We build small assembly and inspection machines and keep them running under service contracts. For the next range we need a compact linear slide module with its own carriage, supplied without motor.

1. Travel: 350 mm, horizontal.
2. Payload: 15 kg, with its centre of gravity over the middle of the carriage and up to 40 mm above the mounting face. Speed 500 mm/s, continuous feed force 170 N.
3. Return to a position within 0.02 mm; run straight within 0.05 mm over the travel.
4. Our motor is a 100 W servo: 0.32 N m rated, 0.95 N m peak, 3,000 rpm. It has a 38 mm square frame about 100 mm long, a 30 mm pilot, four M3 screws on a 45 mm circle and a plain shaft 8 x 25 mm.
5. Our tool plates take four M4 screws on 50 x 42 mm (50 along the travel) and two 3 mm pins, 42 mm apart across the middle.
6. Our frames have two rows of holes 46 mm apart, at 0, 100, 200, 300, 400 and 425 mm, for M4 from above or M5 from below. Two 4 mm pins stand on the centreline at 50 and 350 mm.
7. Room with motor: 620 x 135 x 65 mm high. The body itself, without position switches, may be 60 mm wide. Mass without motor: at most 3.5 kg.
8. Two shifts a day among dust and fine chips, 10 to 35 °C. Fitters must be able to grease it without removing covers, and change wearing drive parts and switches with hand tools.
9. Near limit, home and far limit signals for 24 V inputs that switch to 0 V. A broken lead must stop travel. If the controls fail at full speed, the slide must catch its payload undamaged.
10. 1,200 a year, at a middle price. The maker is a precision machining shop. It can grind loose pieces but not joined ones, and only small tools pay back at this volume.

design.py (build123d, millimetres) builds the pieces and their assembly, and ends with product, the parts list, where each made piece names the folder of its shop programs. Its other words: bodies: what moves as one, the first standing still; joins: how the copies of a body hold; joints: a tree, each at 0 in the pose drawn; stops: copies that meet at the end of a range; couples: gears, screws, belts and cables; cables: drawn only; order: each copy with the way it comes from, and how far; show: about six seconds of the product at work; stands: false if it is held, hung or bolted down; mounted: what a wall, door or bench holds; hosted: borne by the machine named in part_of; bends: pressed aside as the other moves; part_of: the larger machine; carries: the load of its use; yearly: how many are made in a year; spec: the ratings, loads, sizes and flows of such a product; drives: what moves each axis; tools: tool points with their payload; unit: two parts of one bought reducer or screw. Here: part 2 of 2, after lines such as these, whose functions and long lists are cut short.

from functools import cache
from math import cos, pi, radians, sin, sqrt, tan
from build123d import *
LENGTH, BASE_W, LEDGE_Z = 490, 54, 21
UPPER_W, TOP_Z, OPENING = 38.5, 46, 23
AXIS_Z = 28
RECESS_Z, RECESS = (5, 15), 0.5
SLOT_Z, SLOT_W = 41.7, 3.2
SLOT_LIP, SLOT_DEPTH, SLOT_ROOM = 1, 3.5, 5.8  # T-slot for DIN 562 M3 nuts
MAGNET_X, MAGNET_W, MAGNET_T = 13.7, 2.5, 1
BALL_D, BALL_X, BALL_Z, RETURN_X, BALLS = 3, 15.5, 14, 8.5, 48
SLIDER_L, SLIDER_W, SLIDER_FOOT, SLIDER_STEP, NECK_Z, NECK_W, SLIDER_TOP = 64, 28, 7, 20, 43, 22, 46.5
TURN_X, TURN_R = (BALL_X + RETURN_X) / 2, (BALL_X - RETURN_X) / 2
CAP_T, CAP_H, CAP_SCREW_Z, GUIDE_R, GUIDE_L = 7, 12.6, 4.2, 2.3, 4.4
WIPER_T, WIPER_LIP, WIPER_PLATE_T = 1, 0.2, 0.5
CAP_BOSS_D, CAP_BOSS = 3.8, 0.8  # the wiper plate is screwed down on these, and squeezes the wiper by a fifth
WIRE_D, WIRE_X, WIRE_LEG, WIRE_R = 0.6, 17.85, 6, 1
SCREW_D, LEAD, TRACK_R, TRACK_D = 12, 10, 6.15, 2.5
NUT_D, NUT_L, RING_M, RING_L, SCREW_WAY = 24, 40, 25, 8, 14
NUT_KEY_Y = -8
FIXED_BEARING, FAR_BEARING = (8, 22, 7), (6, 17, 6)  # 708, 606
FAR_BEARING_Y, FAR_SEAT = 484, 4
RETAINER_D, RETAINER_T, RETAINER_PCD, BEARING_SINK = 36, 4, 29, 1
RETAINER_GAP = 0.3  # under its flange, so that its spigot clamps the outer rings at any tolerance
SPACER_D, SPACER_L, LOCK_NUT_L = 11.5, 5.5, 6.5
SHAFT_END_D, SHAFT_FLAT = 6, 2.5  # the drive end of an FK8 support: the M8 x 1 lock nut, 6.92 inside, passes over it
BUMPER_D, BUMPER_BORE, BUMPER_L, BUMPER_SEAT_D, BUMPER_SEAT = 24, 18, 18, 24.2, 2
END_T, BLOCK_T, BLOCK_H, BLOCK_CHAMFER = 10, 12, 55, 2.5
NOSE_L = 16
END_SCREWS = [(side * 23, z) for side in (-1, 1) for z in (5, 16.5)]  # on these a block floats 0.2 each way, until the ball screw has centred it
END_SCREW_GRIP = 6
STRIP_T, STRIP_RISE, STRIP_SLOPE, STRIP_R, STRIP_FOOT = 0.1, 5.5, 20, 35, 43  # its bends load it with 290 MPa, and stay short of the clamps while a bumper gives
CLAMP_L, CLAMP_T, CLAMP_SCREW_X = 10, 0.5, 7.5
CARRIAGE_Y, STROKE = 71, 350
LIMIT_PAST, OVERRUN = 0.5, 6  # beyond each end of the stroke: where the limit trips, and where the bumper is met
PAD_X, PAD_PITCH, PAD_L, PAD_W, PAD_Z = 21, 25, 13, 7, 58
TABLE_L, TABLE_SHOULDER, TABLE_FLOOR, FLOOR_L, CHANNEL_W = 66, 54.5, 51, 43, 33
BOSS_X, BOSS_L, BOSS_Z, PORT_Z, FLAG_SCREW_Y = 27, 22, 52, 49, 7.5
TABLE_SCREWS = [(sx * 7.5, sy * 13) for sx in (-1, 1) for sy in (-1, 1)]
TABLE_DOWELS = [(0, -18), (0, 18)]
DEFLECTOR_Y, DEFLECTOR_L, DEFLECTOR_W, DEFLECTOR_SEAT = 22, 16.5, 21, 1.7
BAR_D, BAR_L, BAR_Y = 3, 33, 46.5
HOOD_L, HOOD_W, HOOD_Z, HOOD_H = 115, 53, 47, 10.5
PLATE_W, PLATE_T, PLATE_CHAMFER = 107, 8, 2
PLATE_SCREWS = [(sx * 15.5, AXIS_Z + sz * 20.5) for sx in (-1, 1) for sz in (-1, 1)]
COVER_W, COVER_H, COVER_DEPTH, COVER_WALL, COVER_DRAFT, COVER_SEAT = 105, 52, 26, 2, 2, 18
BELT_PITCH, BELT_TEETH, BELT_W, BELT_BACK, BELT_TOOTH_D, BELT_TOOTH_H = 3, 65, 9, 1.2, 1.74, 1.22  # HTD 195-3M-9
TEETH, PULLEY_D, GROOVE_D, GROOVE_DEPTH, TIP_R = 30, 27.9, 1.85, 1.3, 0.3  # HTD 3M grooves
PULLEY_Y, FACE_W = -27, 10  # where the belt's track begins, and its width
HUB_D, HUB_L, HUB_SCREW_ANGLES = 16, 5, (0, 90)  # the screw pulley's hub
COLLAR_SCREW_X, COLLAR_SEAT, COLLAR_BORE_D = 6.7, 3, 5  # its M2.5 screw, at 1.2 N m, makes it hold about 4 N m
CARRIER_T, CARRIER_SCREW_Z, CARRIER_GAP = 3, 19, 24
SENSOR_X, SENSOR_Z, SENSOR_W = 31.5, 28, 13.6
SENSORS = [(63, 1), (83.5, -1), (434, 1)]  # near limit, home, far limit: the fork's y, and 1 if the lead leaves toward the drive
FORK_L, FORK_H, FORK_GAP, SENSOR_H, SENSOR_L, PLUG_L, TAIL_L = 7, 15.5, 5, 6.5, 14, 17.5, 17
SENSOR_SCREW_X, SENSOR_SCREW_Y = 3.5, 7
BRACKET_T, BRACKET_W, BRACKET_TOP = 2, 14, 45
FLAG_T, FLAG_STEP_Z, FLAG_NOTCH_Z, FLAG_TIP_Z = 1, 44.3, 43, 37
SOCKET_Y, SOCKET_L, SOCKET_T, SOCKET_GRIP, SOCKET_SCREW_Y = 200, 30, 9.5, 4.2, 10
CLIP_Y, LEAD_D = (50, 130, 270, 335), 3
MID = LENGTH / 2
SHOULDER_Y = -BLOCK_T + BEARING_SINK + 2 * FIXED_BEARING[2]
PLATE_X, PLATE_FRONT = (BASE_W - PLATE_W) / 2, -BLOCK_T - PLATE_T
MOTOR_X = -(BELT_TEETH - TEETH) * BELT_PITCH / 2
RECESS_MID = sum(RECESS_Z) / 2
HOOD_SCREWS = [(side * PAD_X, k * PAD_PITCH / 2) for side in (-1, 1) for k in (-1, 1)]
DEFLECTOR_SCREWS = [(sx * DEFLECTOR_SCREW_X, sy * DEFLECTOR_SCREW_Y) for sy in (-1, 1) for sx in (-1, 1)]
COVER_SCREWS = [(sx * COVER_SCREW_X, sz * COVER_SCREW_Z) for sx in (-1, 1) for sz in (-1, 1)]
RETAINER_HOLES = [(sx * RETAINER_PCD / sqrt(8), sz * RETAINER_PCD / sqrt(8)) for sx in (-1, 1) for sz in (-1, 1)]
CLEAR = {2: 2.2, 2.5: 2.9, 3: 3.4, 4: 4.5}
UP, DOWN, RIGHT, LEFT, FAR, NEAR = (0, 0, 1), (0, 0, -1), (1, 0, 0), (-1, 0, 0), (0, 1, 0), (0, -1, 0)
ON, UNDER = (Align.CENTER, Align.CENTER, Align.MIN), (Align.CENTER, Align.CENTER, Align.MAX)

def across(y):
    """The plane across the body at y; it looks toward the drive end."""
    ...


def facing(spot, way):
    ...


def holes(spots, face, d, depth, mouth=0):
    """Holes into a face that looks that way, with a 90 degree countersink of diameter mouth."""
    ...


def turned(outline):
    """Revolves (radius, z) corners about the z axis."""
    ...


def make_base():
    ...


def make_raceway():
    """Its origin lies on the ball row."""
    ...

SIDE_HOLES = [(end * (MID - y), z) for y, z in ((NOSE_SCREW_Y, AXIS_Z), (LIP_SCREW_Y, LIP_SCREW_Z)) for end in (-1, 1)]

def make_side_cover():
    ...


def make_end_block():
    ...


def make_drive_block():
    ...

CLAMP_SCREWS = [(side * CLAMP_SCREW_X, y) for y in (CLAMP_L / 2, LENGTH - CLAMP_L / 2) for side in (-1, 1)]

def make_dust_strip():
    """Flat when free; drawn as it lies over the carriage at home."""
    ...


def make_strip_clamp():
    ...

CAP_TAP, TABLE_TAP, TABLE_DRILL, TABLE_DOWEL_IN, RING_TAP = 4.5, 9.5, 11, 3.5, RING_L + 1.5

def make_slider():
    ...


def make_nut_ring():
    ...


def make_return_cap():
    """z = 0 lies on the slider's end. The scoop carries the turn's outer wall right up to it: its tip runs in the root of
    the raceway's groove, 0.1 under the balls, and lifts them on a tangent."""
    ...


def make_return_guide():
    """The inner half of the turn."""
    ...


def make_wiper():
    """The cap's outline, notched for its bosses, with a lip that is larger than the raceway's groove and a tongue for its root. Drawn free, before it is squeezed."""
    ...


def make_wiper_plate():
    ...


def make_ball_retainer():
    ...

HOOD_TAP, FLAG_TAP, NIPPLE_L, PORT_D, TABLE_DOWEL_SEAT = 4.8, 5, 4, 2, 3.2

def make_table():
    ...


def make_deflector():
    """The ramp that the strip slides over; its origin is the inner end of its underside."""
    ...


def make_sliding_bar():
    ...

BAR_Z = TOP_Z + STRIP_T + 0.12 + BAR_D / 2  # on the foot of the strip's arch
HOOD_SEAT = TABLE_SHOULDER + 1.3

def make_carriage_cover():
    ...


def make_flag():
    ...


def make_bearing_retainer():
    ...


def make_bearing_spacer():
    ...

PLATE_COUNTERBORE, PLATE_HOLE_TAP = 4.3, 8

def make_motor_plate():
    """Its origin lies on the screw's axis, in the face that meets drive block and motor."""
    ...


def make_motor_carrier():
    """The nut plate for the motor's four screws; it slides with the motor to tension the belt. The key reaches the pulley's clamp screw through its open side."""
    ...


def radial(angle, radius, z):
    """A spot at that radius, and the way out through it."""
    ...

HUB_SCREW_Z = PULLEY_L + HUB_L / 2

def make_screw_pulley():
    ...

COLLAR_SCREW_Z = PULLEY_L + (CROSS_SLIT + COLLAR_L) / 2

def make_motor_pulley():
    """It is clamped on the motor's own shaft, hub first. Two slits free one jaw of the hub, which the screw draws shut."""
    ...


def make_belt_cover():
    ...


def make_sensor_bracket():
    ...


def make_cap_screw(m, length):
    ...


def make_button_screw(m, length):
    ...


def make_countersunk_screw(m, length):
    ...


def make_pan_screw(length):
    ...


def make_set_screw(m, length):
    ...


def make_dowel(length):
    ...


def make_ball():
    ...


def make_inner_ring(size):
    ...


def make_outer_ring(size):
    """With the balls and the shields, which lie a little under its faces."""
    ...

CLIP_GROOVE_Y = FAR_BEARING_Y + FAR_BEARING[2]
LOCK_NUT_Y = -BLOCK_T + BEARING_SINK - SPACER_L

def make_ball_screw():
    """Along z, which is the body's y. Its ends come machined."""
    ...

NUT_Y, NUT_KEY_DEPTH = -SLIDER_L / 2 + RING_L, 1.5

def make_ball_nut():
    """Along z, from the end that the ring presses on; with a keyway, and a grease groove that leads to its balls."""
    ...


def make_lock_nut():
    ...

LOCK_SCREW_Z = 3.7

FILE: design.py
def make_e_clip():
    with BuildPart() as clip:
        with BuildSketch():
            Circle(5.5)
            Circle(2.5, mode=Mode.SUBTRACT)
            Polygon((0, -2.05), (1.5, -2.05), (6, -3), (6, 3), (1.5, 2.05), (0, 2.05), align=None, mode=Mode.SUBTRACT)
        extrude(amount=0.7)
    return clip.part


def make_bumper():
    with BuildPart() as bumper:
        turned([(BUMPER_BORE / 2, 0), (BUMPER_D / 2 - 0.4, 0), (BUMPER_D / 2, 0.4), (BUMPER_D / 2, BUMPER_L - 0.4), (BUMPER_D / 2 - 0.4, BUMPER_L), (BUMPER_BORE / 2, BUMPER_L)])
    return bumper.part


def make_magnet_strip():
    with BuildPart() as magnet:
        Box(MAGNET_W, LENGTH - 1, MAGNET_T, align=UNDER)
    return magnet.part


def make_timing_belt():
    """About the screw pulley's axis."""
    land, span, wrap = PULLEY_D / 2, -MOTOR_X, TEETH // 4
    teeth = [Rot(Z=360 / TEETH * k) for k in range(-wrap, wrap + 1)]
    teeth += [Pos(MOTOR_X, 0) * Rot(Z=90 + 360 / TEETH * k) for k in range(TEETH // 2 + 1)]
    teeth += [Pos(-BELT_PITCH * (k + 0.5), 0) * Rot(Z=90 * side) for side in (-1, 1) for k in range(int(span / BELT_PITCH))]
    with BuildPart() as belt:
        with BuildSketch():
            with Locations((MOTOR_X / 2, 0)):
                SlotCenterToCenter(span, 2 * (land + BELT_BACK))
                SlotCenterToCenter(span, 2 * land, mode=Mode.SUBTRACT)
            with Locations(*[tooth * Pos(land - BELT_TOOTH_H + (BELT_TOOTH_H + BELT_BACK - 0.1) / 2, 0) for tooth in teeth]):
                SlotOverall(BELT_TOOTH_H + BELT_BACK - 0.1, BELT_TOOTH_D)
        extrude(amount=BELT_W)
    return belt.part


def make_grease_nipple():
    with BuildPart() as nipple:
        turned([(0.5, -NIPPLE_L), (1.2, -NIPPLE_L), (1.5, 0.3 - NIPPLE_L), (1.5, 0), (1.1, 0), (0.5, -0.6)])
    return nipple.part


def make_slot_nut():
    with BuildPart() as nut:
        Box(5.5, 5.5, 1.8, align=UNDER)
        holes([(0, 0, 0)], UP, 3, 1.8)
    return nut.part


SENSOR_TAP, PIN_PITCH, PIN, PIN_GRIP, KEY, KEY_Z = 5, 2.54, (0.8, 6, 0.4), 0.04, (2, 4, 0.8), 1.6
TOWARD_PLUG = (Align.CENTER, Align.MAX, Align.CENTER)


def make_sensor():
    """Its origin lies under the fork's middle; the plug goes on toward -y."""
    post = (SENSOR_W - FORK_GAP) / 2
    with BuildPart() as sensor:
        with Locations((0, FORK_L / 2, 0)):
            Box(SENSOR_W, SENSOR_L, SENSOR_H, align=(Align.CENTER, Align.MAX, Align.MIN))
        with GridLocations(FORK_GAP + post, 0, 2, 1):
            Box(post, FORK_L, FORK_H, align=ON)
        chamfer([e for e in sensor.edges().filter_by(Axis.Y).group_by(Axis.Z)[-1] if abs(e.center().X) < FORK_GAP], 0.8)
        with Locations((0, FORK_L / 2 - SENSOR_L, SENSOR_H / 2)):
            with GridLocations(PIN_PITCH, 0, 4, 1):  # terminals: +, L, OUT, -
                Box(*PIN, align=TOWARD_PLUG)
            with Locations((0, 0, KEY_Z)):  # the key
                Box(*KEY, align=TOWARD_PLUG)
        holes([(side * SENSOR_SCREW_X, -SENSOR_SCREW_Y, 0) for side in (-1, 1)], DOWN, 2.5, SENSOR_TAP)
    return sensor.part


def make_sensor_plug():
    """Its origin lies in the middle of the face that meets the sensor."""
    with BuildPart() as plug:
        Box(SENSOR_W - 0.6, PLUG_L, SENSOR_H - 0.5, align=TOWARD_PLUG)
        chamfer(plug.edges().filter_by(Axis.X).group_by(Axis.Y)[0], 1)
        with GridLocations(PIN_PITCH, 0, 4, 1):  # its contacts grip the terminals
            Box(PIN[0] - PIN_GRIP, PIN[1] + 0.5, PIN[2] - PIN_GRIP, align=TOWARD_PLUG, mode=Mode.SUBTRACT)
        with Locations((0, 0, KEY_Z)):
            Box(*(size + 0.2 for size in KEY), align=TOWARD_PLUG, mode=Mode.SUBTRACT)
        with BuildSketch(across(-PLUG_L)):  # the four cores
            with GridLocations(1.7, 0, 4, 1):
                Circle(1)
        extrude(amount=TAIL_L)
    return plug.part


def make_sensor_socket():
    """z = 0 lies in the base's recess."""
    with BuildPart() as block:
        with BuildSketch():
            RectangleRounded(RECESS_Z[1] - RECESS_Z[0] - 0.4, SOCKET_L, 1)
        extrude(amount=SOCKET_T)
        with Locations((0, 0, SOCKET_T)):
            Box(5, 11, 6, align=UNDER, mode=Mode.SUBTRACT)
        with Locations((2.5, 0, SOCKET_T)):  # the key
            Box(2, 3, 6, align=UNDER, mode=Mode.SUBTRACT)
        with Locations((0, 0, SOCKET_T - 6)), GridLocations(2, 3, 2, 3):
            Box(0.6, 0.6, 4, align=ON)
        holes([(0, k * SOCKET_SCREW_Y, SOCKET_T) for k in (-1, 1)], UP, CLEAR[2.5], SOCKET_T)
        holes([(0, k * SOCKET_SCREW_Y, SOCKET_T) for k in (-1, 1)], UP, 5, SOCKET_T - SOCKET_GRIP)
    return block.part


CLIP_LIFT = 2.8


def make_cable_clip():
    with BuildPart() as clip:
        Box(9, 12, 1, align=ON)
        with BuildSketch(Plane.XZ):
            with Locations((0, CLIP_LIFT)):
                Circle(LEAD_D / 2 + 1.1)
                Circle(LEAD_D / 2 + 0.1, mode=Mode.SUBTRACT)
            with Locations((0, 2 * CLIP_LIFT)):
                Rectangle(LEAD_D - 1, CLIP_LIFT * 1.5, mode=Mode.SUBTRACT)
        extrude(amount=2.5, both=True)
    return clip.part


# ---------------------------------------------------------------- places

def drive_end(x, y, z=AXIS_Z, turn=0):
    """A piece whose z points out of the drive end, and whose y is up."""
    return Location(Plane((x, y, z), x_dir=RIGHT, z_dir=NEAR)) * Rot(Z=turn)


def along(y):
    """A piece on the screw's axis whose z points to the far end."""
    return Location(Plane((0, y, AXIS_Z), x_dir=RIGHT, z_dir=FAR))


def on_side(side, x, y, z):
    """A piece whose z points out of that side, and whose y lies along the body."""
    return Location(Plane((side * x, y, z), x_dir=DOWN, z_dir=(side, 0, 0)))


def ball_places():
    """Each circuit's balls: the loaded row, the return row, the near turn and the far turn."""
    pitch = (2 * SLIDER_L + 2 * pi * TURN_R) / BALLS
    reach = int(SLIDER_L / 2 / pitch)
    row = [k * pitch for k in range(-reach, reach + 1)]
    turn = [(k * pitch - SLIDER_L / 2) / TURN_R for k in range(reach + 1, BALLS // 2 - reach)]
    circuit = [[(BALL_X, y) for y in row], [(RETURN_X, y) for y in row],
               *[[(TURN_X + TURN_R * cos(a), end * (SLIDER_L / 2 + TURN_R * sin(a))) for a in turn] for end in (-1, 1)]]
    return [[(side * x, CARRIAGE_Y + y, BALL_Z) for x, y in run] for side in (-1, 1) for run in circuit]


CORNERS = [(side, end) for end in (-1, 1) for side in (-1, 1)]
CAPS = [Location(Plane((side * TURN_X, CARRIAGE_Y + end * SLIDER_L / 2, BALL_Z), x_dir=(side, 0, 0), z_dir=(0, end, 0))) for side, end in CORNERS]
CARRIAGE, FAR_END = Pos(0, CARRIAGE_Y, 0), Pos(0, LENGTH, 0) * Rot(Z=180)
SCREW_PULLEY, CARRIER = drive_end(0, PULLEY_Y), drive_end(MOTOR_X, PLATE_FRONT)
MOTOR_PULLEY = Location(Plane((MOTOR_X, PULLEY_Y - FACE_W, AXIS_Z), x_dir=DOWN, z_dir=FAR))
BELT_COVER, RETAINER, LOCK_NUT = drive_end(PLATE_X, PLATE_FRONT), drive_end(0, -BLOCK_T - RETAINER_GAP), drive_end(0, LOCK_NUT_Y)
SENSOR_PLACES = [Pos(SENSOR_X, y, SENSOR_Z) * Rot(Z=90 - 90 * way) for y, way in SENSORS]
BRACKETS_Y = [y - way * SENSOR_SCREW_Y for y, way in SENSORS]
SOCKET = on_side(1, BASE_W / 2 - RECESS, SOCKET_Y, RECESS_MID)

if __name__ == "__main__":
    raceway, side_cover, magnet, clamp, bumper = make_raceway(), make_side_cover(), make_magnet_strip(), make_strip_clamp(), make_bumper()
    ball, cap, guide, wiper, wiper_plate, wire = make_ball(), make_return_cap(), make_return_guide(), make_wiper(), make_wiper_plate(), make_ball_retainer()
    deflector, bar, nipple = make_deflector(), make_sliding_bar(), make_grease_nipple()
    sensor, plug, bracket, slot_nut, clip = make_sensor(), make_sensor_plug(), make_sensor_bracket(), make_slot_nut(), make_cable_clip()
    fixed_inner, fixed_outer = make_inner_ring(FIXED_BEARING), make_outer_ring(FIXED_BEARING)
    fixed_places = [drive_end(0, SHOULDER_Y - k * FIXED_BEARING[2]) for k in (0, 1)]
    assembly = Compound(children=[
        Location() * make_base(),  # Base-1
        *[Pos(side * BALL_X, MID, BALL_Z) * Rot(Z=90 - 90 * side) * raceway for side in (-1, 1)],  # Raceway
        *[Pos(0, MID, 0) * Rot(Z=90 - 90 * side) * side_cover for side in (-1, 1)],  # Side cover
        *[Pos(side * MAGNET_X, MID, TOP_Z) * magnet for side in (-1, 1)],  # Magnet strip
        *[on_side(side, UPPER_W / 2, MID + y, z) * make_countersunk_screw(2, 5) for side in (-1, 1) for y, z in SIDE_HOLES],  # Side cover screw
        Location() * make_drive_block(),  # Drive block-1
        FAR_END * make_end_block(),  # End block-1
        *[end * drive_end(x, -END_SCREW_GRIP, z) * make_cap_screw(3, 12) for end in (Location(), FAR_END) for x, z in END_SCREWS],  # Block screw
        *[end * along(NOSE_L - BUMPER_SEAT) * bumper for end in (Location(), FAR_END)],  # Bumper
        Location() * make_dust_strip(),  # Dust strip-1
        *[Pos(0, y, TOP_Z + STRIP_T) * clamp for y in (CLAMP_L / 2, LENGTH - CLAMP_L / 2)],  # Strip clamp
        *[Pos(x, y, TOP_Z + STRIP_T + CLAMP_T) * make_button_screw(2.5, 6) for x, y in CLAMP_SCREWS],  # Clamp screw

        along(0) * make_ball_screw(),  # Ball screw-1
        *[place * fixed_inner for place in fixed_places],  # Fixed bearing inner ring
        *[place * fixed_outer for place in fixed_places],  # Fixed bearing outer ring
        along(FAR_BEARING_Y) * make_inner_ring(FAR_BEARING),  # Support bearing inner ring-1
        along(FAR_BEARING_Y) * make_outer_ring(FAR_BEARING),  # Support bearing outer ring-1
        along(CLIP_GROOVE_Y) * make_e_clip(),  # E-clip-1
        RETAINER * make_bearing_retainer(),  # Bearing retainer-1
        *[RETAINER * Pos(x, y, RETAINER_T) * make_button_screw(3, 10) for x, y in RETAINER_HOLES],  # Retainer screw
        drive_end(0, LOCK_NUT_Y + SPACER_L) * make_bearing_spacer(),  # Bearing spacer-1
        LOCK_NUT * make_lock_nut(),  # Lock nut-1
        LOCK_NUT * facing((0, FIXED_BEARING[0] / 2 + 4, LOCK_SCREW_Z), FAR) * make_set_screw(3, 4),  # Lock nut set screw-1

        CARRIAGE * make_slider(),  # Slider-1
        along(CARRIAGE_Y + NUT_Y) * make_ball_nut(),  # Ball nut-1
        drive_end(0, CARRIAGE_Y + NUT_Y) * make_nut_ring(),  # Nut ring-1
        CARRIAGE * Pos(0, NUT_KEY_Y, AXIS_Z + NUT_D / 2 - NUT_KEY_DEPTH + 6) * make_set_screw(4, 6),  # Nut set screw-1
        *[Pos(spot) * ball for run in ball_places() for spot in run],  # Ball
        *[place * guide for place in CAPS],  # Return guide
        *[place * cap for place in CAPS],  # Return cap
        *[place * Pos(Z=CAP_T) * wiper for place in CAPS],  # Wiper
        *[place * Pos(Z=CAP_T + CAP_BOSS) * wiper_plate for place in CAPS],  # Wiper plate
        *[place * Pos(0, k * CAP_SCREW_Z, CAP_T + CAP_BOSS + WIPER_PLATE_T) * make_cap_screw(2, 12) for place in CAPS for k in (-1, 1)],  # Return cap screw
        *[Pos(side * WIRE_X, CARRIAGE_Y, BALL_Z) * Rot(Z=90 - 90 * side) * wire for side in (-1, 1)],  # Ball retainer
        CARRIAGE * make_table(),  # Table-1
        *[CARRIAGE * Pos(x, y, SLIDER_TOP - TABLE_DOWEL_IN) * make_dowel(6) for x, y in TABLE_DOWELS],  # Table dowel
        *[CARRIAGE * Pos(x, y, TABLE_FLOOR) * make_countersunk_screw(4, 10) for x, y in TABLE_SCREWS],  # Table screw
        *[on_side(side, BOSS_X, CARRIAGE_Y, PORT_Z) * nipple for side in (-1, 1)],  # Grease nipple
        *[CARRIAGE * Rot(Z=90 - 90 * end) * Pos(0, DEFLECTOR_Y, SLIDER_TOP) * deflector for end in (-1, 1)],  # Deflector
        *[CARRIAGE * Pos(x, y, SLIDER_TOP + DEFLECTOR_SEAT) * make_cap_screw(2, 5) for x, y in DEFLECTOR_SCREWS],  # Deflector screw
        *[CARRIAGE * facing((0, end * BAR_Y, BAR_Z), RIGHT) * bar for end in (-1, 1)],  # Sliding bar
        CARRIAGE * Pos(Z=HOOD_Z) * make_carriage_cover(),  # Carriage cover-1
        *[CARRIAGE * Pos(x, y, HOOD_SEAT) * make_pan_screw(5) for x, y in HOOD_SCREWS],  # Carriage cover screw
        CARRIAGE * make_flag(),  # Flag-1
        *[on_side(1, BOSS_X + FLAG_T, CARRIAGE_Y + k * FLAG_SCREW_Y, PORT_Z) * make_button_screw(2.5, 5) for k in (-1, 1)],  # Flag screw

        drive_end(0, -BLOCK_T) * make_motor_plate(),  # Motor plate-1
        *[drive_end(x, PLATE_FRONT + PLATE_COUNTERBORE, z) * make_cap_screw(4, 10) for x, z in PLATE_SCREWS],  # Motor plate screw
        CARRIER * make_motor_carrier(),  # Motor carrier-1
        *[CARRIER * Pos(0, k * CARRIER_SCREW_Z, CARRIER_T) * make_button_screw(3, 10) for k in (-1, 1)],  # Tension screw
        MOTOR_PULLEY * make_motor_pulley(),  # Motor pulley-1
        MOTOR_PULLEY * facing((COLLAR_SCREW_X, COLLAR_SEAT, COLLAR_SCREW_Z), FAR) * make_cap_screw(2.5, 8),  # Pulley clamp screw-1
        SCREW_PULLEY * make_screw_pulley(),  # Screw pulley-1
        *[SCREW_PULLEY * facing(*radial(angle, seat + 4, HUB_SCREW_Z)) * make_set_screw(3, 4) for angle, seat in zip(HUB_SCREW_ANGLES, (SHAFT_FLAT, SHAFT_END_D / 2))],  # Pulley set screw
        SCREW_PULLEY * Pos(Z=(FACE_W - BELT_W) / 2) * make_timing_belt(),  # Timing belt-1
        BELT_COVER * make_belt_cover(),  # Belt cover-1
        *[BELT_COVER * Pos(x, y, COVER_SEAT) * make_button_screw(3, 25) for x, y in COVER_SCREWS],  # Belt cover screw

        *[place * sensor for place in SENSOR_PLACES],  # Sensor
        *[place * Pos(0, FORK_L / 2 - SENSOR_L, SENSOR_H / 2) * plug for place in SENSOR_PLACES],  # Sensor plug
        *[Pos(0, y, 0) * bracket for y in BRACKETS_Y],  # Sensor bracket
        *[facing((SENSOR_X + side * SENSOR_SCREW_X, y, SENSOR_Z - BRACKET_T), DOWN) * make_button_screw(2.5, 6) for y in BRACKETS_Y for side in (-1, 1)],  # Sensor screw
        *[on_side(1, UPPER_W / 2 - SLOT_LIP, y, SLOT_Z) * slot_nut for y in BRACKETS_Y],  # Slot nut
        *[on_side(1, UPPER_W / 2 + BRACKET_T, y, SLOT_Z) * make_button_screw(3, 5) for y in BRACKETS_Y],  # Bracket screw
        SOCKET * make_sensor_socket(),  # Sensor socket-1
        *[SOCKET * Pos(0, k * SOCKET_SCREW_Y, SOCKET_GRIP) * make_cap_screw(2.5, 8) for k in (-1, 1)],  # Socket screw
        *[on_side(1, BASE_W / 2 - RECESS, y, RECESS_MID) * clip for y in CLIP_Y],  # Cable clip
    ])


# ---------------------------------------------------------------- the product

def copies(piece, first, last=None):
    """Copies first to last of a piece, or its first so many."""
    return [f"{piece}-{k}" for k in (range(first, last + 1) if last else range(1, first + 1))]


def made(folder, material, finish, **more):
    return {"folder": folder, "material": material, "finish": finish, **more}


def bought(name, material, finish, grams, **more):
    return {"bought": name, "material": material, "finish": finish, "grams": grams, **more}


def thread(d, pitch, start, end, male=False):
    return {"male": male, "d": d, "pitch": pitch, "from": list(start), "to": list(end)}


def put(names, way=None, travel=30, **more):
    return {"put": [names] if isinstance(names, str) else names, **({"from": list(way), "travel": travel} if way else {}), **more}


def group(name, steps, way, travel):
    return [{"group": name, "steps": steps}, put("@" + name, way, travel)]


def bearing(name, k):
    return [f"{name} inner ring-{k}", f"{name} outer ring-{k}"]


RUN_SIZES = [len(run) for run in ball_places()]
RUNS = [copies("Ball", sum(RUN_SIZES[:k]) + 1, sum(RUN_SIZES[:k + 1])) for k in range(len(RUN_SIZES))]
LOADED, RETURNING, NEAR_TURNS, FAR_TURNS = ((RUNS[k], RUNS[k + 4]) for k in range(4))
BALL_SCREW = "ball screw 1210 C7 rolled, 58 HRC, with cylindrical nut 24 x 40 and machined ends"
ANGULAR, SUPPORT = "angular contact ball bearing 708A-2RZ 8x22x7, sealed and greased for life, matched back to back", "ball bearing 606ZZ 6x17x6"
ALUMINIUM, PROFILE, BLACK = "aluminium 6061-T6", "aluminium 6063-T6", "blackened steel"
LEAD_X, LEAD_Z, SOCKET_X = BASE_W / 2 - RECESS + CLIP_LIFT, SENSOR_Z + SENSOR_H / 2, BASE_W / 2 - RECESS + SOCKET_T - 3
TAIL_Y = [y - way * (SENSOR_L - FORK_L / 2 + PLUG_L + TAIL_L) for y, way in SENSORS]
LOOP_R = (LEAD_Z - RECESS_MID) / 2


def sensor_lead(*points):
    return {"d": LEAD_D, "finish": "light grey plastic", "through": [["frame", list(spot), list(way)] for spot, way in points]}


def cap_steps(first, way, turns):
    """Closes both ball circuits at one end of the slider."""
    return [put(copies("Return guide", first, first + 1), way, 15), *[put(turns[0][k::2] + turns[1][k::2], way, 15) for k in (0, 1)],
            put(copies("Return cap", first, first + 1), way, 20)]


def wiper_steps(first, way):
    return [put(copies("Wiper", first, first + 1), way, 10), put(copies("Wiper plate", first, first + 1), way, 10), put(copies("Return cap screw", 2 * first - 1, 2 * first + 2), way, 20)]


def sensor_steps(k):
    return [*group(f"sensor {k}", [put(f"Sensor-{k}"), put(f"Sensor bracket-{k}", DOWN), put(copies("Sensor screw", 2 * k - 1, 2 * k), DOWN, 10),
                                   put(f"Sensor plug-{k}", (0, -SENSORS[k - 1][1], 0), 10)], RIGHT, 30), put(f"Bracket screw-{k}", RIGHT, 25)]


product = {
    "name": "Ball screw linear slide module, 54 wide, 350 stroke, belt drive folded left",
    "yearly": 1200,
    "part_of": "automation machine, which brings the 100 W servo motor and its controller",
    "pieces": {
        "Base": made("base", PROFILE, "aluminium"),
        "Raceway": made("raceway", "bearing steel 100Cr6", "steel"),
        "Side cover": made("side_cover", PROFILE, "#8b91a8 anodised aluminium"),
        "Drive block": made("drive_block", ALUMINIUM, "aluminium"),
        "End block": made("end_block", ALUMINIUM, "#151515 anodised aluminium"),
        "Strip clamp": made("strip_clamp", "stainless steel 304", "stainless steel"),
        "Bearing retainer": made("bearing_retainer", "free-cutting steel 11SMnPb30", BLACK),
        "Bearing spacer": made("bearing_spacer", "free-cutting steel 11SMnPb30", BLACK),
        "Slider": made("slider", "case-hardening steel 16MnCr5", "steel", threads=[thread(RING_M, 1, (0, -SLIDER_L / 2, AXIS_Z), (0, RING_TAP - SLIDER_L / 2, AXIS_Z))]),
        "Nut ring": made("nut_ring", "free-cutting steel 11SMnPb30", BLACK, threads=[thread(RING_M, 1, (0, 0, 0), (0, 0, RING_L), True)]),
        "Return cap": made("return_cap", "acetal (POM)", "#2f7d4f plastic"),
        "Return guide": made("return_guide", "acetal (POM)", "white plastic"),
        "Wiper": made("wiper", "rubber NBR", "black rubber"),
        "Wiper plate": made("wiper_plate", "stainless steel 304", "stainless steel"),
        "Ball retainer": made("ball_retainer", "stainless spring steel 301", "stainless steel"),
        "Table": made("table", ALUMINIUM, "aluminium"),
        "Deflector": made("deflector", "acetal (POM)", "white plastic"),
        "Sliding bar": made("sliding_bar", "acetal (POM)", "black plastic"),
        "Carriage cover": made("carriage_cover", "ABS", "black plastic"),
        "Flag": made("flag", "stainless steel 304", "stainless steel"),
        "Motor plate": made("motor_plate", ALUMINIUM, "aluminium"),
        "Motor carrier": made("motor_carrier", "stainless steel 304", "stainless steel"),
        "Motor pulley": made("motor_pulley", "aluminium 7075-T6", "aluminium"),
        "Screw pulley": made("screw_pulley", "aluminium 7075-T6", "aluminium"),
        "Belt cover": made("belt_cover", "ABS", "black plastic"),
        "Sensor bracket": made("sensor_bracket", "stainless steel 304", "stainless steel"),
        "Dust strip": bought("sealing strip 32 x 0.1, hardened magnetic stainless, cut to length and punched", "stainless steel 420", "#c4bfb7 stainless steel", 12, flexible=True),
        "Magnet strip": bought("flexible magnet strip 2.5 x 1, bonded ferrite", "rubber", "dark grey rubber", 4.5),
        "Bumper": bought("polyurethane bumper ring 24 x 18 x 18, 95 Shore A", "TPU", "#d9a441 plastic", 4.3),
        "Ball screw": bought(BALL_SCREW, "hardened shaft steel", "steel", 420, threads=[thread(8, 1, (0, 0, PULLEY_Y), (0, 0, LOCK_NUT_Y + 2), True)]),
        "Ball nut": bought(BALL_SCREW, "case-hardening steel 16MnCr5", "steel", 95),
        "Fixed bearing inner ring": bought(ANGULAR, "bearing steel 100Cr6", "steel", 3),
        "Fixed bearing outer ring": bought(ANGULAR, "bearing steel 100Cr6", "steel", 9),
        "Support bearing inner ring": bought(SUPPORT, "bearing steel 100Cr6", "steel", 1.5),
        "Support bearing outer ring": bought(SUPPORT, "bearing steel 100Cr6", "steel", 4.5),
        "Lock nut": bought("bearing lock nut M8x1, 14 across flats", "steel C45", BLACK, 6,
                           threads=[thread(8, 1, (0, 0, 0), (0, 0, LOCK_NUT_L)), thread(3, 0.5, (0, 8, LOCK_SCREW_Z), (0, 4, LOCK_SCREW_Z))]),
        "Timing belt": bought("timing belt HTD 195-3M-9, glass cord", "rubber CR", "black rubber", 4),
        "Grease nipple": bought("flush grease nipple M3, funnel type", "brass C360", "nickel", 0.2, threads=[thread(3, 0.5, (0, 0, 0), (0, 0, -NIPPLE_L), True)]),
        "Slot nut": bought("square nut DIN 562 M3", "mild steel S235", "zinc steel", 0.3, threads=[thread(3, 0.5, (0, 0, 0), (0, 0, -1.8))]),
        "Sensor": bought("photo-interrupter, 5 mm slot, NPN, 5-24 V DC 35 mA, two M2.5 inserts", "PBT-GF30", "white plastic", 3,
                         threads=[thread(2.5, 0.45, (side * SENSOR_SCREW_X, -SENSOR_SCREW_Y, 0), (side * SENSOR_SCREW_X, -SENSOR_SCREW_Y, SENSOR_TAP)) for side in (-1, 1)]),
        "Sensor plug": bought("keyed 4-pole plug with moulded lead, 24 V 1 A", "PA6", "white plastic", 2),
        "Sensor socket": bought("junction block for three sensor leads, their L cores bridged to plus, keyed 6-pole socket, 24 V 2 A", "PA6", "light grey plastic", 4),
        "Cable clip": bought("self-adhesive cable clip 3 mm", "PA6", "light grey plastic", 0.2),
        "Ball": {"bought": "BALL 3"},
        "E-clip": {"bought": "DIN6799 5"},
        "Table dowel": {"bought": "ISO2338 3x6"},
        "Side cover screw": {"bought": "ISO10642 M2x5", "finish": "zinc steel"},
        "Block screw": {"bought": "ISO4762 M3x12", "finish": BLACK},
        "Clamp screw": {"bought": "ISO7380 M2.5x6", "finish": BLACK},
        "Retainer screw": {"bought": "ISO7380 M3x10"},
        "Lock nut set screw": {"bought": "ISO4026 M3x4"},
        "Nut set screw": {"bought": "ISO4026 M4x6"},
        "Return cap screw": {"bought": "ISO4762 M2x12"},
        "Table screw": {"bought": "ISO10642 M4x10"},
        "Deflector screw": {"bought": "ISO4762 M2x5"},
        "Carriage cover screw": {"bought": "ISO7045 M2x5", "finish": "zinc steel"},  # with a nylon patch, and fitted dry, since liquid locker would crack the cover
        "Flag screw": {"bought": "ISO7380 M2.5x5"},
        "Motor plate screw": {"bought": "ISO4762 M4x10"},
        "Tension screw": {"bought": "ISO7380 M3x10"},
        "Pulley clamp screw": {"bought": "ISO4762 M2.5x8"},
        "Pulley set screw": {"bought": "ISO4026 M3x4"},
        "Belt cover screw": {"bought": "ISO7380 M3x25", "finish": BLACK},
        "Sensor screw": {"bought": "ISO7380 M2.5x6"},
        "Bracket screw": {"bought": "ISO7380 M3x5"},
        "Socket screw": {"bought": "ISO4762 M2.5x8"},
    },
    "bodies": {
        "frame": ["Base-1"],
        "carriage": ["Slider-1", "Ball nut-1", "Nut ring-1", "Nut set screw-1", "Table-1", "Carriage cover-1", "Flag-1", *copies("Ball", 2 * BALLS),
                     *[name for piece in ("Return guide", "Return cap", "Wiper", "Wiper plate", "Table screw", "Deflector screw", "Carriage cover screw") for name in copies(piece, 4)],
                     *[name for piece in ("Ball retainer", "Table dowel", "Grease nipple", "Deflector", "Sliding bar", "Flag screw") for name in copies(piece, 2)],
                     *copies("Return cap screw", 8)],
        "screw": ["Ball screw-1", *copies("Fixed bearing inner ring", 2), "Support bearing inner ring-1", "E-clip-1", "Bearing spacer-1", "Lock nut-1",
                  "Lock nut set screw-1", "Screw pulley-1", *copies("Pulley set screw", 2)],
        "motor hub": ["Motor pulley-1", "Pulley clamp screw-1"],
    },
    "joins": [
        *[[f"Raceway-{k}", "Base-1", "glue"] for k in (1, 2)],  # bedded in toughened epoxy
        *[[f"Magnet strip-{k}", f"Side cover-{k}", "glue"] for k in (1, 2)],
        *[[name, "Slider-1", "press"] for name in copies("Table dowel", 2)],  # m6 in H7, a light drive fit, and shut in at both ends
        ["Bumper-1", "Drive block-1", "glue"], ["Bumper-2", "End block-1", "glue"],
        ["E-clip-1", "Ball screw-1", "snap"],
        *[[f"Sensor plug-{k}", f"Sensor-{k}", "press"] for k in (1, 2, 3)],  # held by its spring contacts, and pulled off by hand
        *[[name, "Base-1", "glue"] for name in copies("Cable clip", len(CLIP_Y))],
    ],
    "joints": [
        {"name": "slide", "type": "slide", "on": "frame", "moves": "carriage", "at": [0, CARRIAGE_Y, BALL_Z], "axis": list(FAR),
         "range": [MID - STROKE / 2 - OVERRUN - CARRIAGE_Y, MID + STROKE / 2 + OVERRUN - CARRIAGE_Y]},
        {"name": "screw", "type": "hinge", "on": "frame", "moves": "screw", "at": [0, 0, AXIS_Z], "axis": list(FAR)},
        # The motor pulley has no bearings of its own: it is clamped on the shaft of the machine's servo.
        {"name": "motor input", "type": "hinge", "on": "frame", "moves": "motor hub", "at": [MOTOR_X, PULLEY_Y, AXIS_Z], "axis": list(FAR), "hosted": True},
    ],
    "drives": [],  # sold without a motor
    "stops": [
        {"joint": "slide", "at": MID - STROKE / 2 - OVERRUN - CARRIAGE_Y, "between": ["Nut ring-1", "Bumper-1"]},
        {"joint": "slide", "at": MID + STROKE / 2 + OVERRUN - CARRIAGE_Y, "between": ["Slider-1", "Bumper-2"]},
    ],
    # The motor drives belt, screw and slide in that order; the couples are counted back from the slide
    "couples": [
        {"follows": "screw", "drive": "slide", "ratio": -360 / LEAD, "between": ["Ball screw-1", "Ball nut-1"], "unit": True},
        {"follows": "motor input", "drive": "screw", "between": ["Motor pulley-1", "Screw pulley-1"], "belt": "Timing belt-1"},
    ],
    # The strip's arch travels with the carriage. Only deflectors and sliding bars touch it; the table, its screws and dowels pass under the arch
    "bends": [*[["Dust strip-1", name] for name in (*copies("Deflector", 2), *copies("Sliding bar", 2), "Table-1", *copies("Table screw", 4), *copies("Table dowel", 2))],
              *[[f"Wiper-{k + 1}", f"Raceway-{k % 2 + 1}"] for k in range(4)]],
    "tools": [{"on": "Table-1", "at": [0, CARRIAGE_Y, PAD_Z], "payload_kg": 15}],

    # Supply: 24 V DC, 0.11 A, from a fused output of the machine's controller to the sensor socket (+24 V, 0 V, near limit, home, far limit, screen).
    # Each sensor takes 35 mA through its own four-core lead and switches one NPN input.
    # The junction block ties each sensor's L terminal to +24 V, which makes it conduct while lit, so a broken lead stops travel.
    # The limits trip 0.5 beyond the stroke and 5.5 before the bumpers; each is set by sliding its bracket along the T-slot.
    # From 500 mm/s with 15 kg, the drive answers in 0.5 and brakes in 5 at its peak torque. The flag keeps a limit dark to the end of the bumper's give.
    # The machine's servo (200 V AC, 100 W) has its own earthed power, encoder and brake cables to the cabinet drive, whose stop button cuts its torque.
    "cables": [
        sensor_lead(((SENSOR_X, TAIL_Y[0], LEAD_Z), NEAR), ((SENSOR_X - 1, TAIL_Y[0] - LOOP_R, RECESS_MID + LOOP_R), DOWN), ((LEAD_X, TAIL_Y[0], RECESS_MID), FAR),
                    *[((LEAD_X, y, RECESS_MID), FAR) for y in CLIP_Y[:2]], ((LEAD_X, SOCKET_Y - SOCKET_L / 2, RECESS_MID), FAR)),
        sensor_lead(((SENSOR_X, TAIL_Y[1], LEAD_Z), FAR), ((SOCKET_X, SOCKET_Y - SOCKET_L / 2 - 15, RECESS_MID), FAR), ((SOCKET_X, SOCKET_Y - SOCKET_L / 2, RECESS_MID), FAR)),
        sensor_lead(((SENSOR_X, TAIL_Y[2], LEAD_Z), NEAR), ((SENSOR_X - 1, TAIL_Y[2] - LOOP_R - 2, RECESS_MID + LOOP_R), (0, -0.3, -1)), ((LEAD_X, TAIL_Y[2] - 2 * LOOP_R - 4, RECESS_MID), NEAR),
                    *[((LEAD_X, y, RECESS_MID), NEAR) for y in CLIP_Y[:1:-1]], ((LEAD_X, SOCKET_Y + SOCKET_L / 2, RECESS_MID), NEAR)),
    ],
    # The nut ring, all set screws and the screws of table, deflectors, return caps and flag go in with thread locker.
    "order": [
        put("Base-1"),
        # Until the epoxy has cured, a ground gauge bar lies in both arches along their whole length, and stands on the same plate as the base's sole.
        # It sets their distance, height and straightness, in place of grinding them in the base
        put("Raceway-1", path=[[8, 0, 0], [0, 0, 30]]), put("Raceway-2", path=[[-8, 0, 0], [0, 0, 30]]),
        *group("slider", [
            put("Slider-1"), put(copies("Table dowel", 2), UP, 15),
            *[put(list(pair), NEAR, 75) for pair in zip(RETURNING[0][::-1], RETURNING[1][::-1])],
            *[put(row[k::2], way, 10) for row, way in zip(LOADED, (LEFT, RIGHT)) for k in (0, 1)],
            *cap_steps(1, NEAR, NEAR_TURNS), *cap_steps(3, FAR, FAR_TURNS),
            put("Ball retainer-1", LEFT, 15), put("Ball retainer-2", RIGHT, 15), *wiper_steps(1, NEAR), *wiper_steps(3, FAR),
            put(["Ball screw-1", "Ball nut-1"], NEAR, 470), put("Nut set screw-1", UP, 15), put("Nut ring-1", NEAR, 110),
            put(bearing("Support bearing", 1), FAR, 20), put("E-clip-1", LEFT, 15)], NEAR, 510),
        *group("drive end", [put("Drive block-1"), put("Bumper-1", FAR, 15)], NEAR, 90),
        put(bearing("Fixed bearing", 1), NEAR, 55), put(bearing("Fixed bearing", 2), NEAR, 50),
        put("Bearing spacer-1", NEAR, 40), put("Bearing retainer-1", NEAR, 40), put(copies("Retainer screw", 4), NEAR, 20),
        put("Lock nut-1", NEAR, 35), put("Lock nut set screw-1", UP, 25),
        # Each block is screwed tight with the slider run up to it, so that the ball screw centres it on the guide.
        put(copies("Block screw", 4), NEAR, 25),
        *group("far end", [put("End block-1"), put("Bumper-2", NEAR, 15)], FAR, 50),
        put(copies("Block screw", 5, 8), FAR, 25),
        *group("left cover", [put("Side cover-1"), put("Magnet strip-1", UP, 10)], UP, 40),
        *group("right cover", [put("Side cover-2"), put("Magnet strip-2", UP, 10), put(copies("Slot nut", 2), NEAR, 110), put("Slot nut-3", FAR, 80)], UP, 40),
        put(copies("Side cover screw", 4), LEFT, 15), put(copies("Side cover screw", 5, 8), RIGHT, 15),
        put("Table-1", UP), put(copies("Table screw", 4), UP, 20), put("Grease nipple-1", LEFT, 10), put("Grease nipple-2", RIGHT, 10),
        put(copies("Deflector", 2), UP, 20), put(copies("Deflector screw", 4), UP, 20),
        put("Dust strip-1", UP, 20), put("Strip clamp-1", UP, 20), put(copies("Clamp screw", 2), UP, 20),
        put(copies("Sliding bar", 2), UP, 20), put("Carriage cover-1", UP, 20), put(copies("Carriage cover screw", 4), UP, 15),
        # The strip's far end stays free until the sliding bars have drawn in the length of its arch. It is then smoothed out with 2 to 5 N, and clamped.
        put("Strip clamp-2", UP, 20), put(copies("Clamp screw", 3, 4), UP, 20),
        put("Motor plate-1", NEAR, 40), put(copies("Motor plate screw", 4), NEAR, 20),
        put("Motor carrier-1", NEAR, 15), put(copies("Tension screw", 2), NEAR, 20),
        # The motor pulley is clamped when the motor is fitted. The belt slides onto its open end, and the screw pulley into the belt;
        # the motor is then pulled outward with 45 N while its screws and the carrier's are tightened.
        *group("motor pulley", [put("Motor pulley-1"), put("Pulley clamp screw-1", LEFT, 15)], NEAR, 25), put("Timing belt-1", NEAR, 20),
        put("Screw pulley-1", NEAR, 25), put("Pulley set screw-1", RIGHT, 15), put("Pulley set screw-2", UP, 15),
        put("Belt cover-1", NEAR, 35), put(copies("Belt cover screw", 4), NEAR, 35),
        *[step for k in (1, 2, 3) for step in sensor_steps(k)],
        put("Flag-1", UP, 25), put(copies("Flag screw", 2), RIGHT, 15),
        put("Sensor socket-1", RIGHT, 15), put(copies("Socket screw", 2), RIGHT, 20), put(copies("Cable clip", len(CLIP_Y)), RIGHT, 15),
    ],
    "show": [{"move": {"slide": STROKE - 1}, "seconds": 1.6}, {"move": {"slide": 240}, "seconds": 0.9}, {"move": {"slide": 120}, "seconds": 0.9},
             {"move": {"slide": 300}, "seconds": 1.1}, {"move": {"slide": 0}, "seconds": 1.5}],
    "carries": [{"on": ["Table-1"], "newtons": 150}],
    "stands": False, "mounted": ["Base-1"],
    "spec": {
        "grams": 3000,
        "size": [None, LENGTH + END_T + BLOCK_T + PLATE_T + COVER_DEPTH, PAD_Z],
        "volts": 24,
        "loads": [{"on": "Table-1", "newtons": 170, "way": list(FAR)}, {"joint": "motor input", "newton_metres": 0.95}],
    },
}
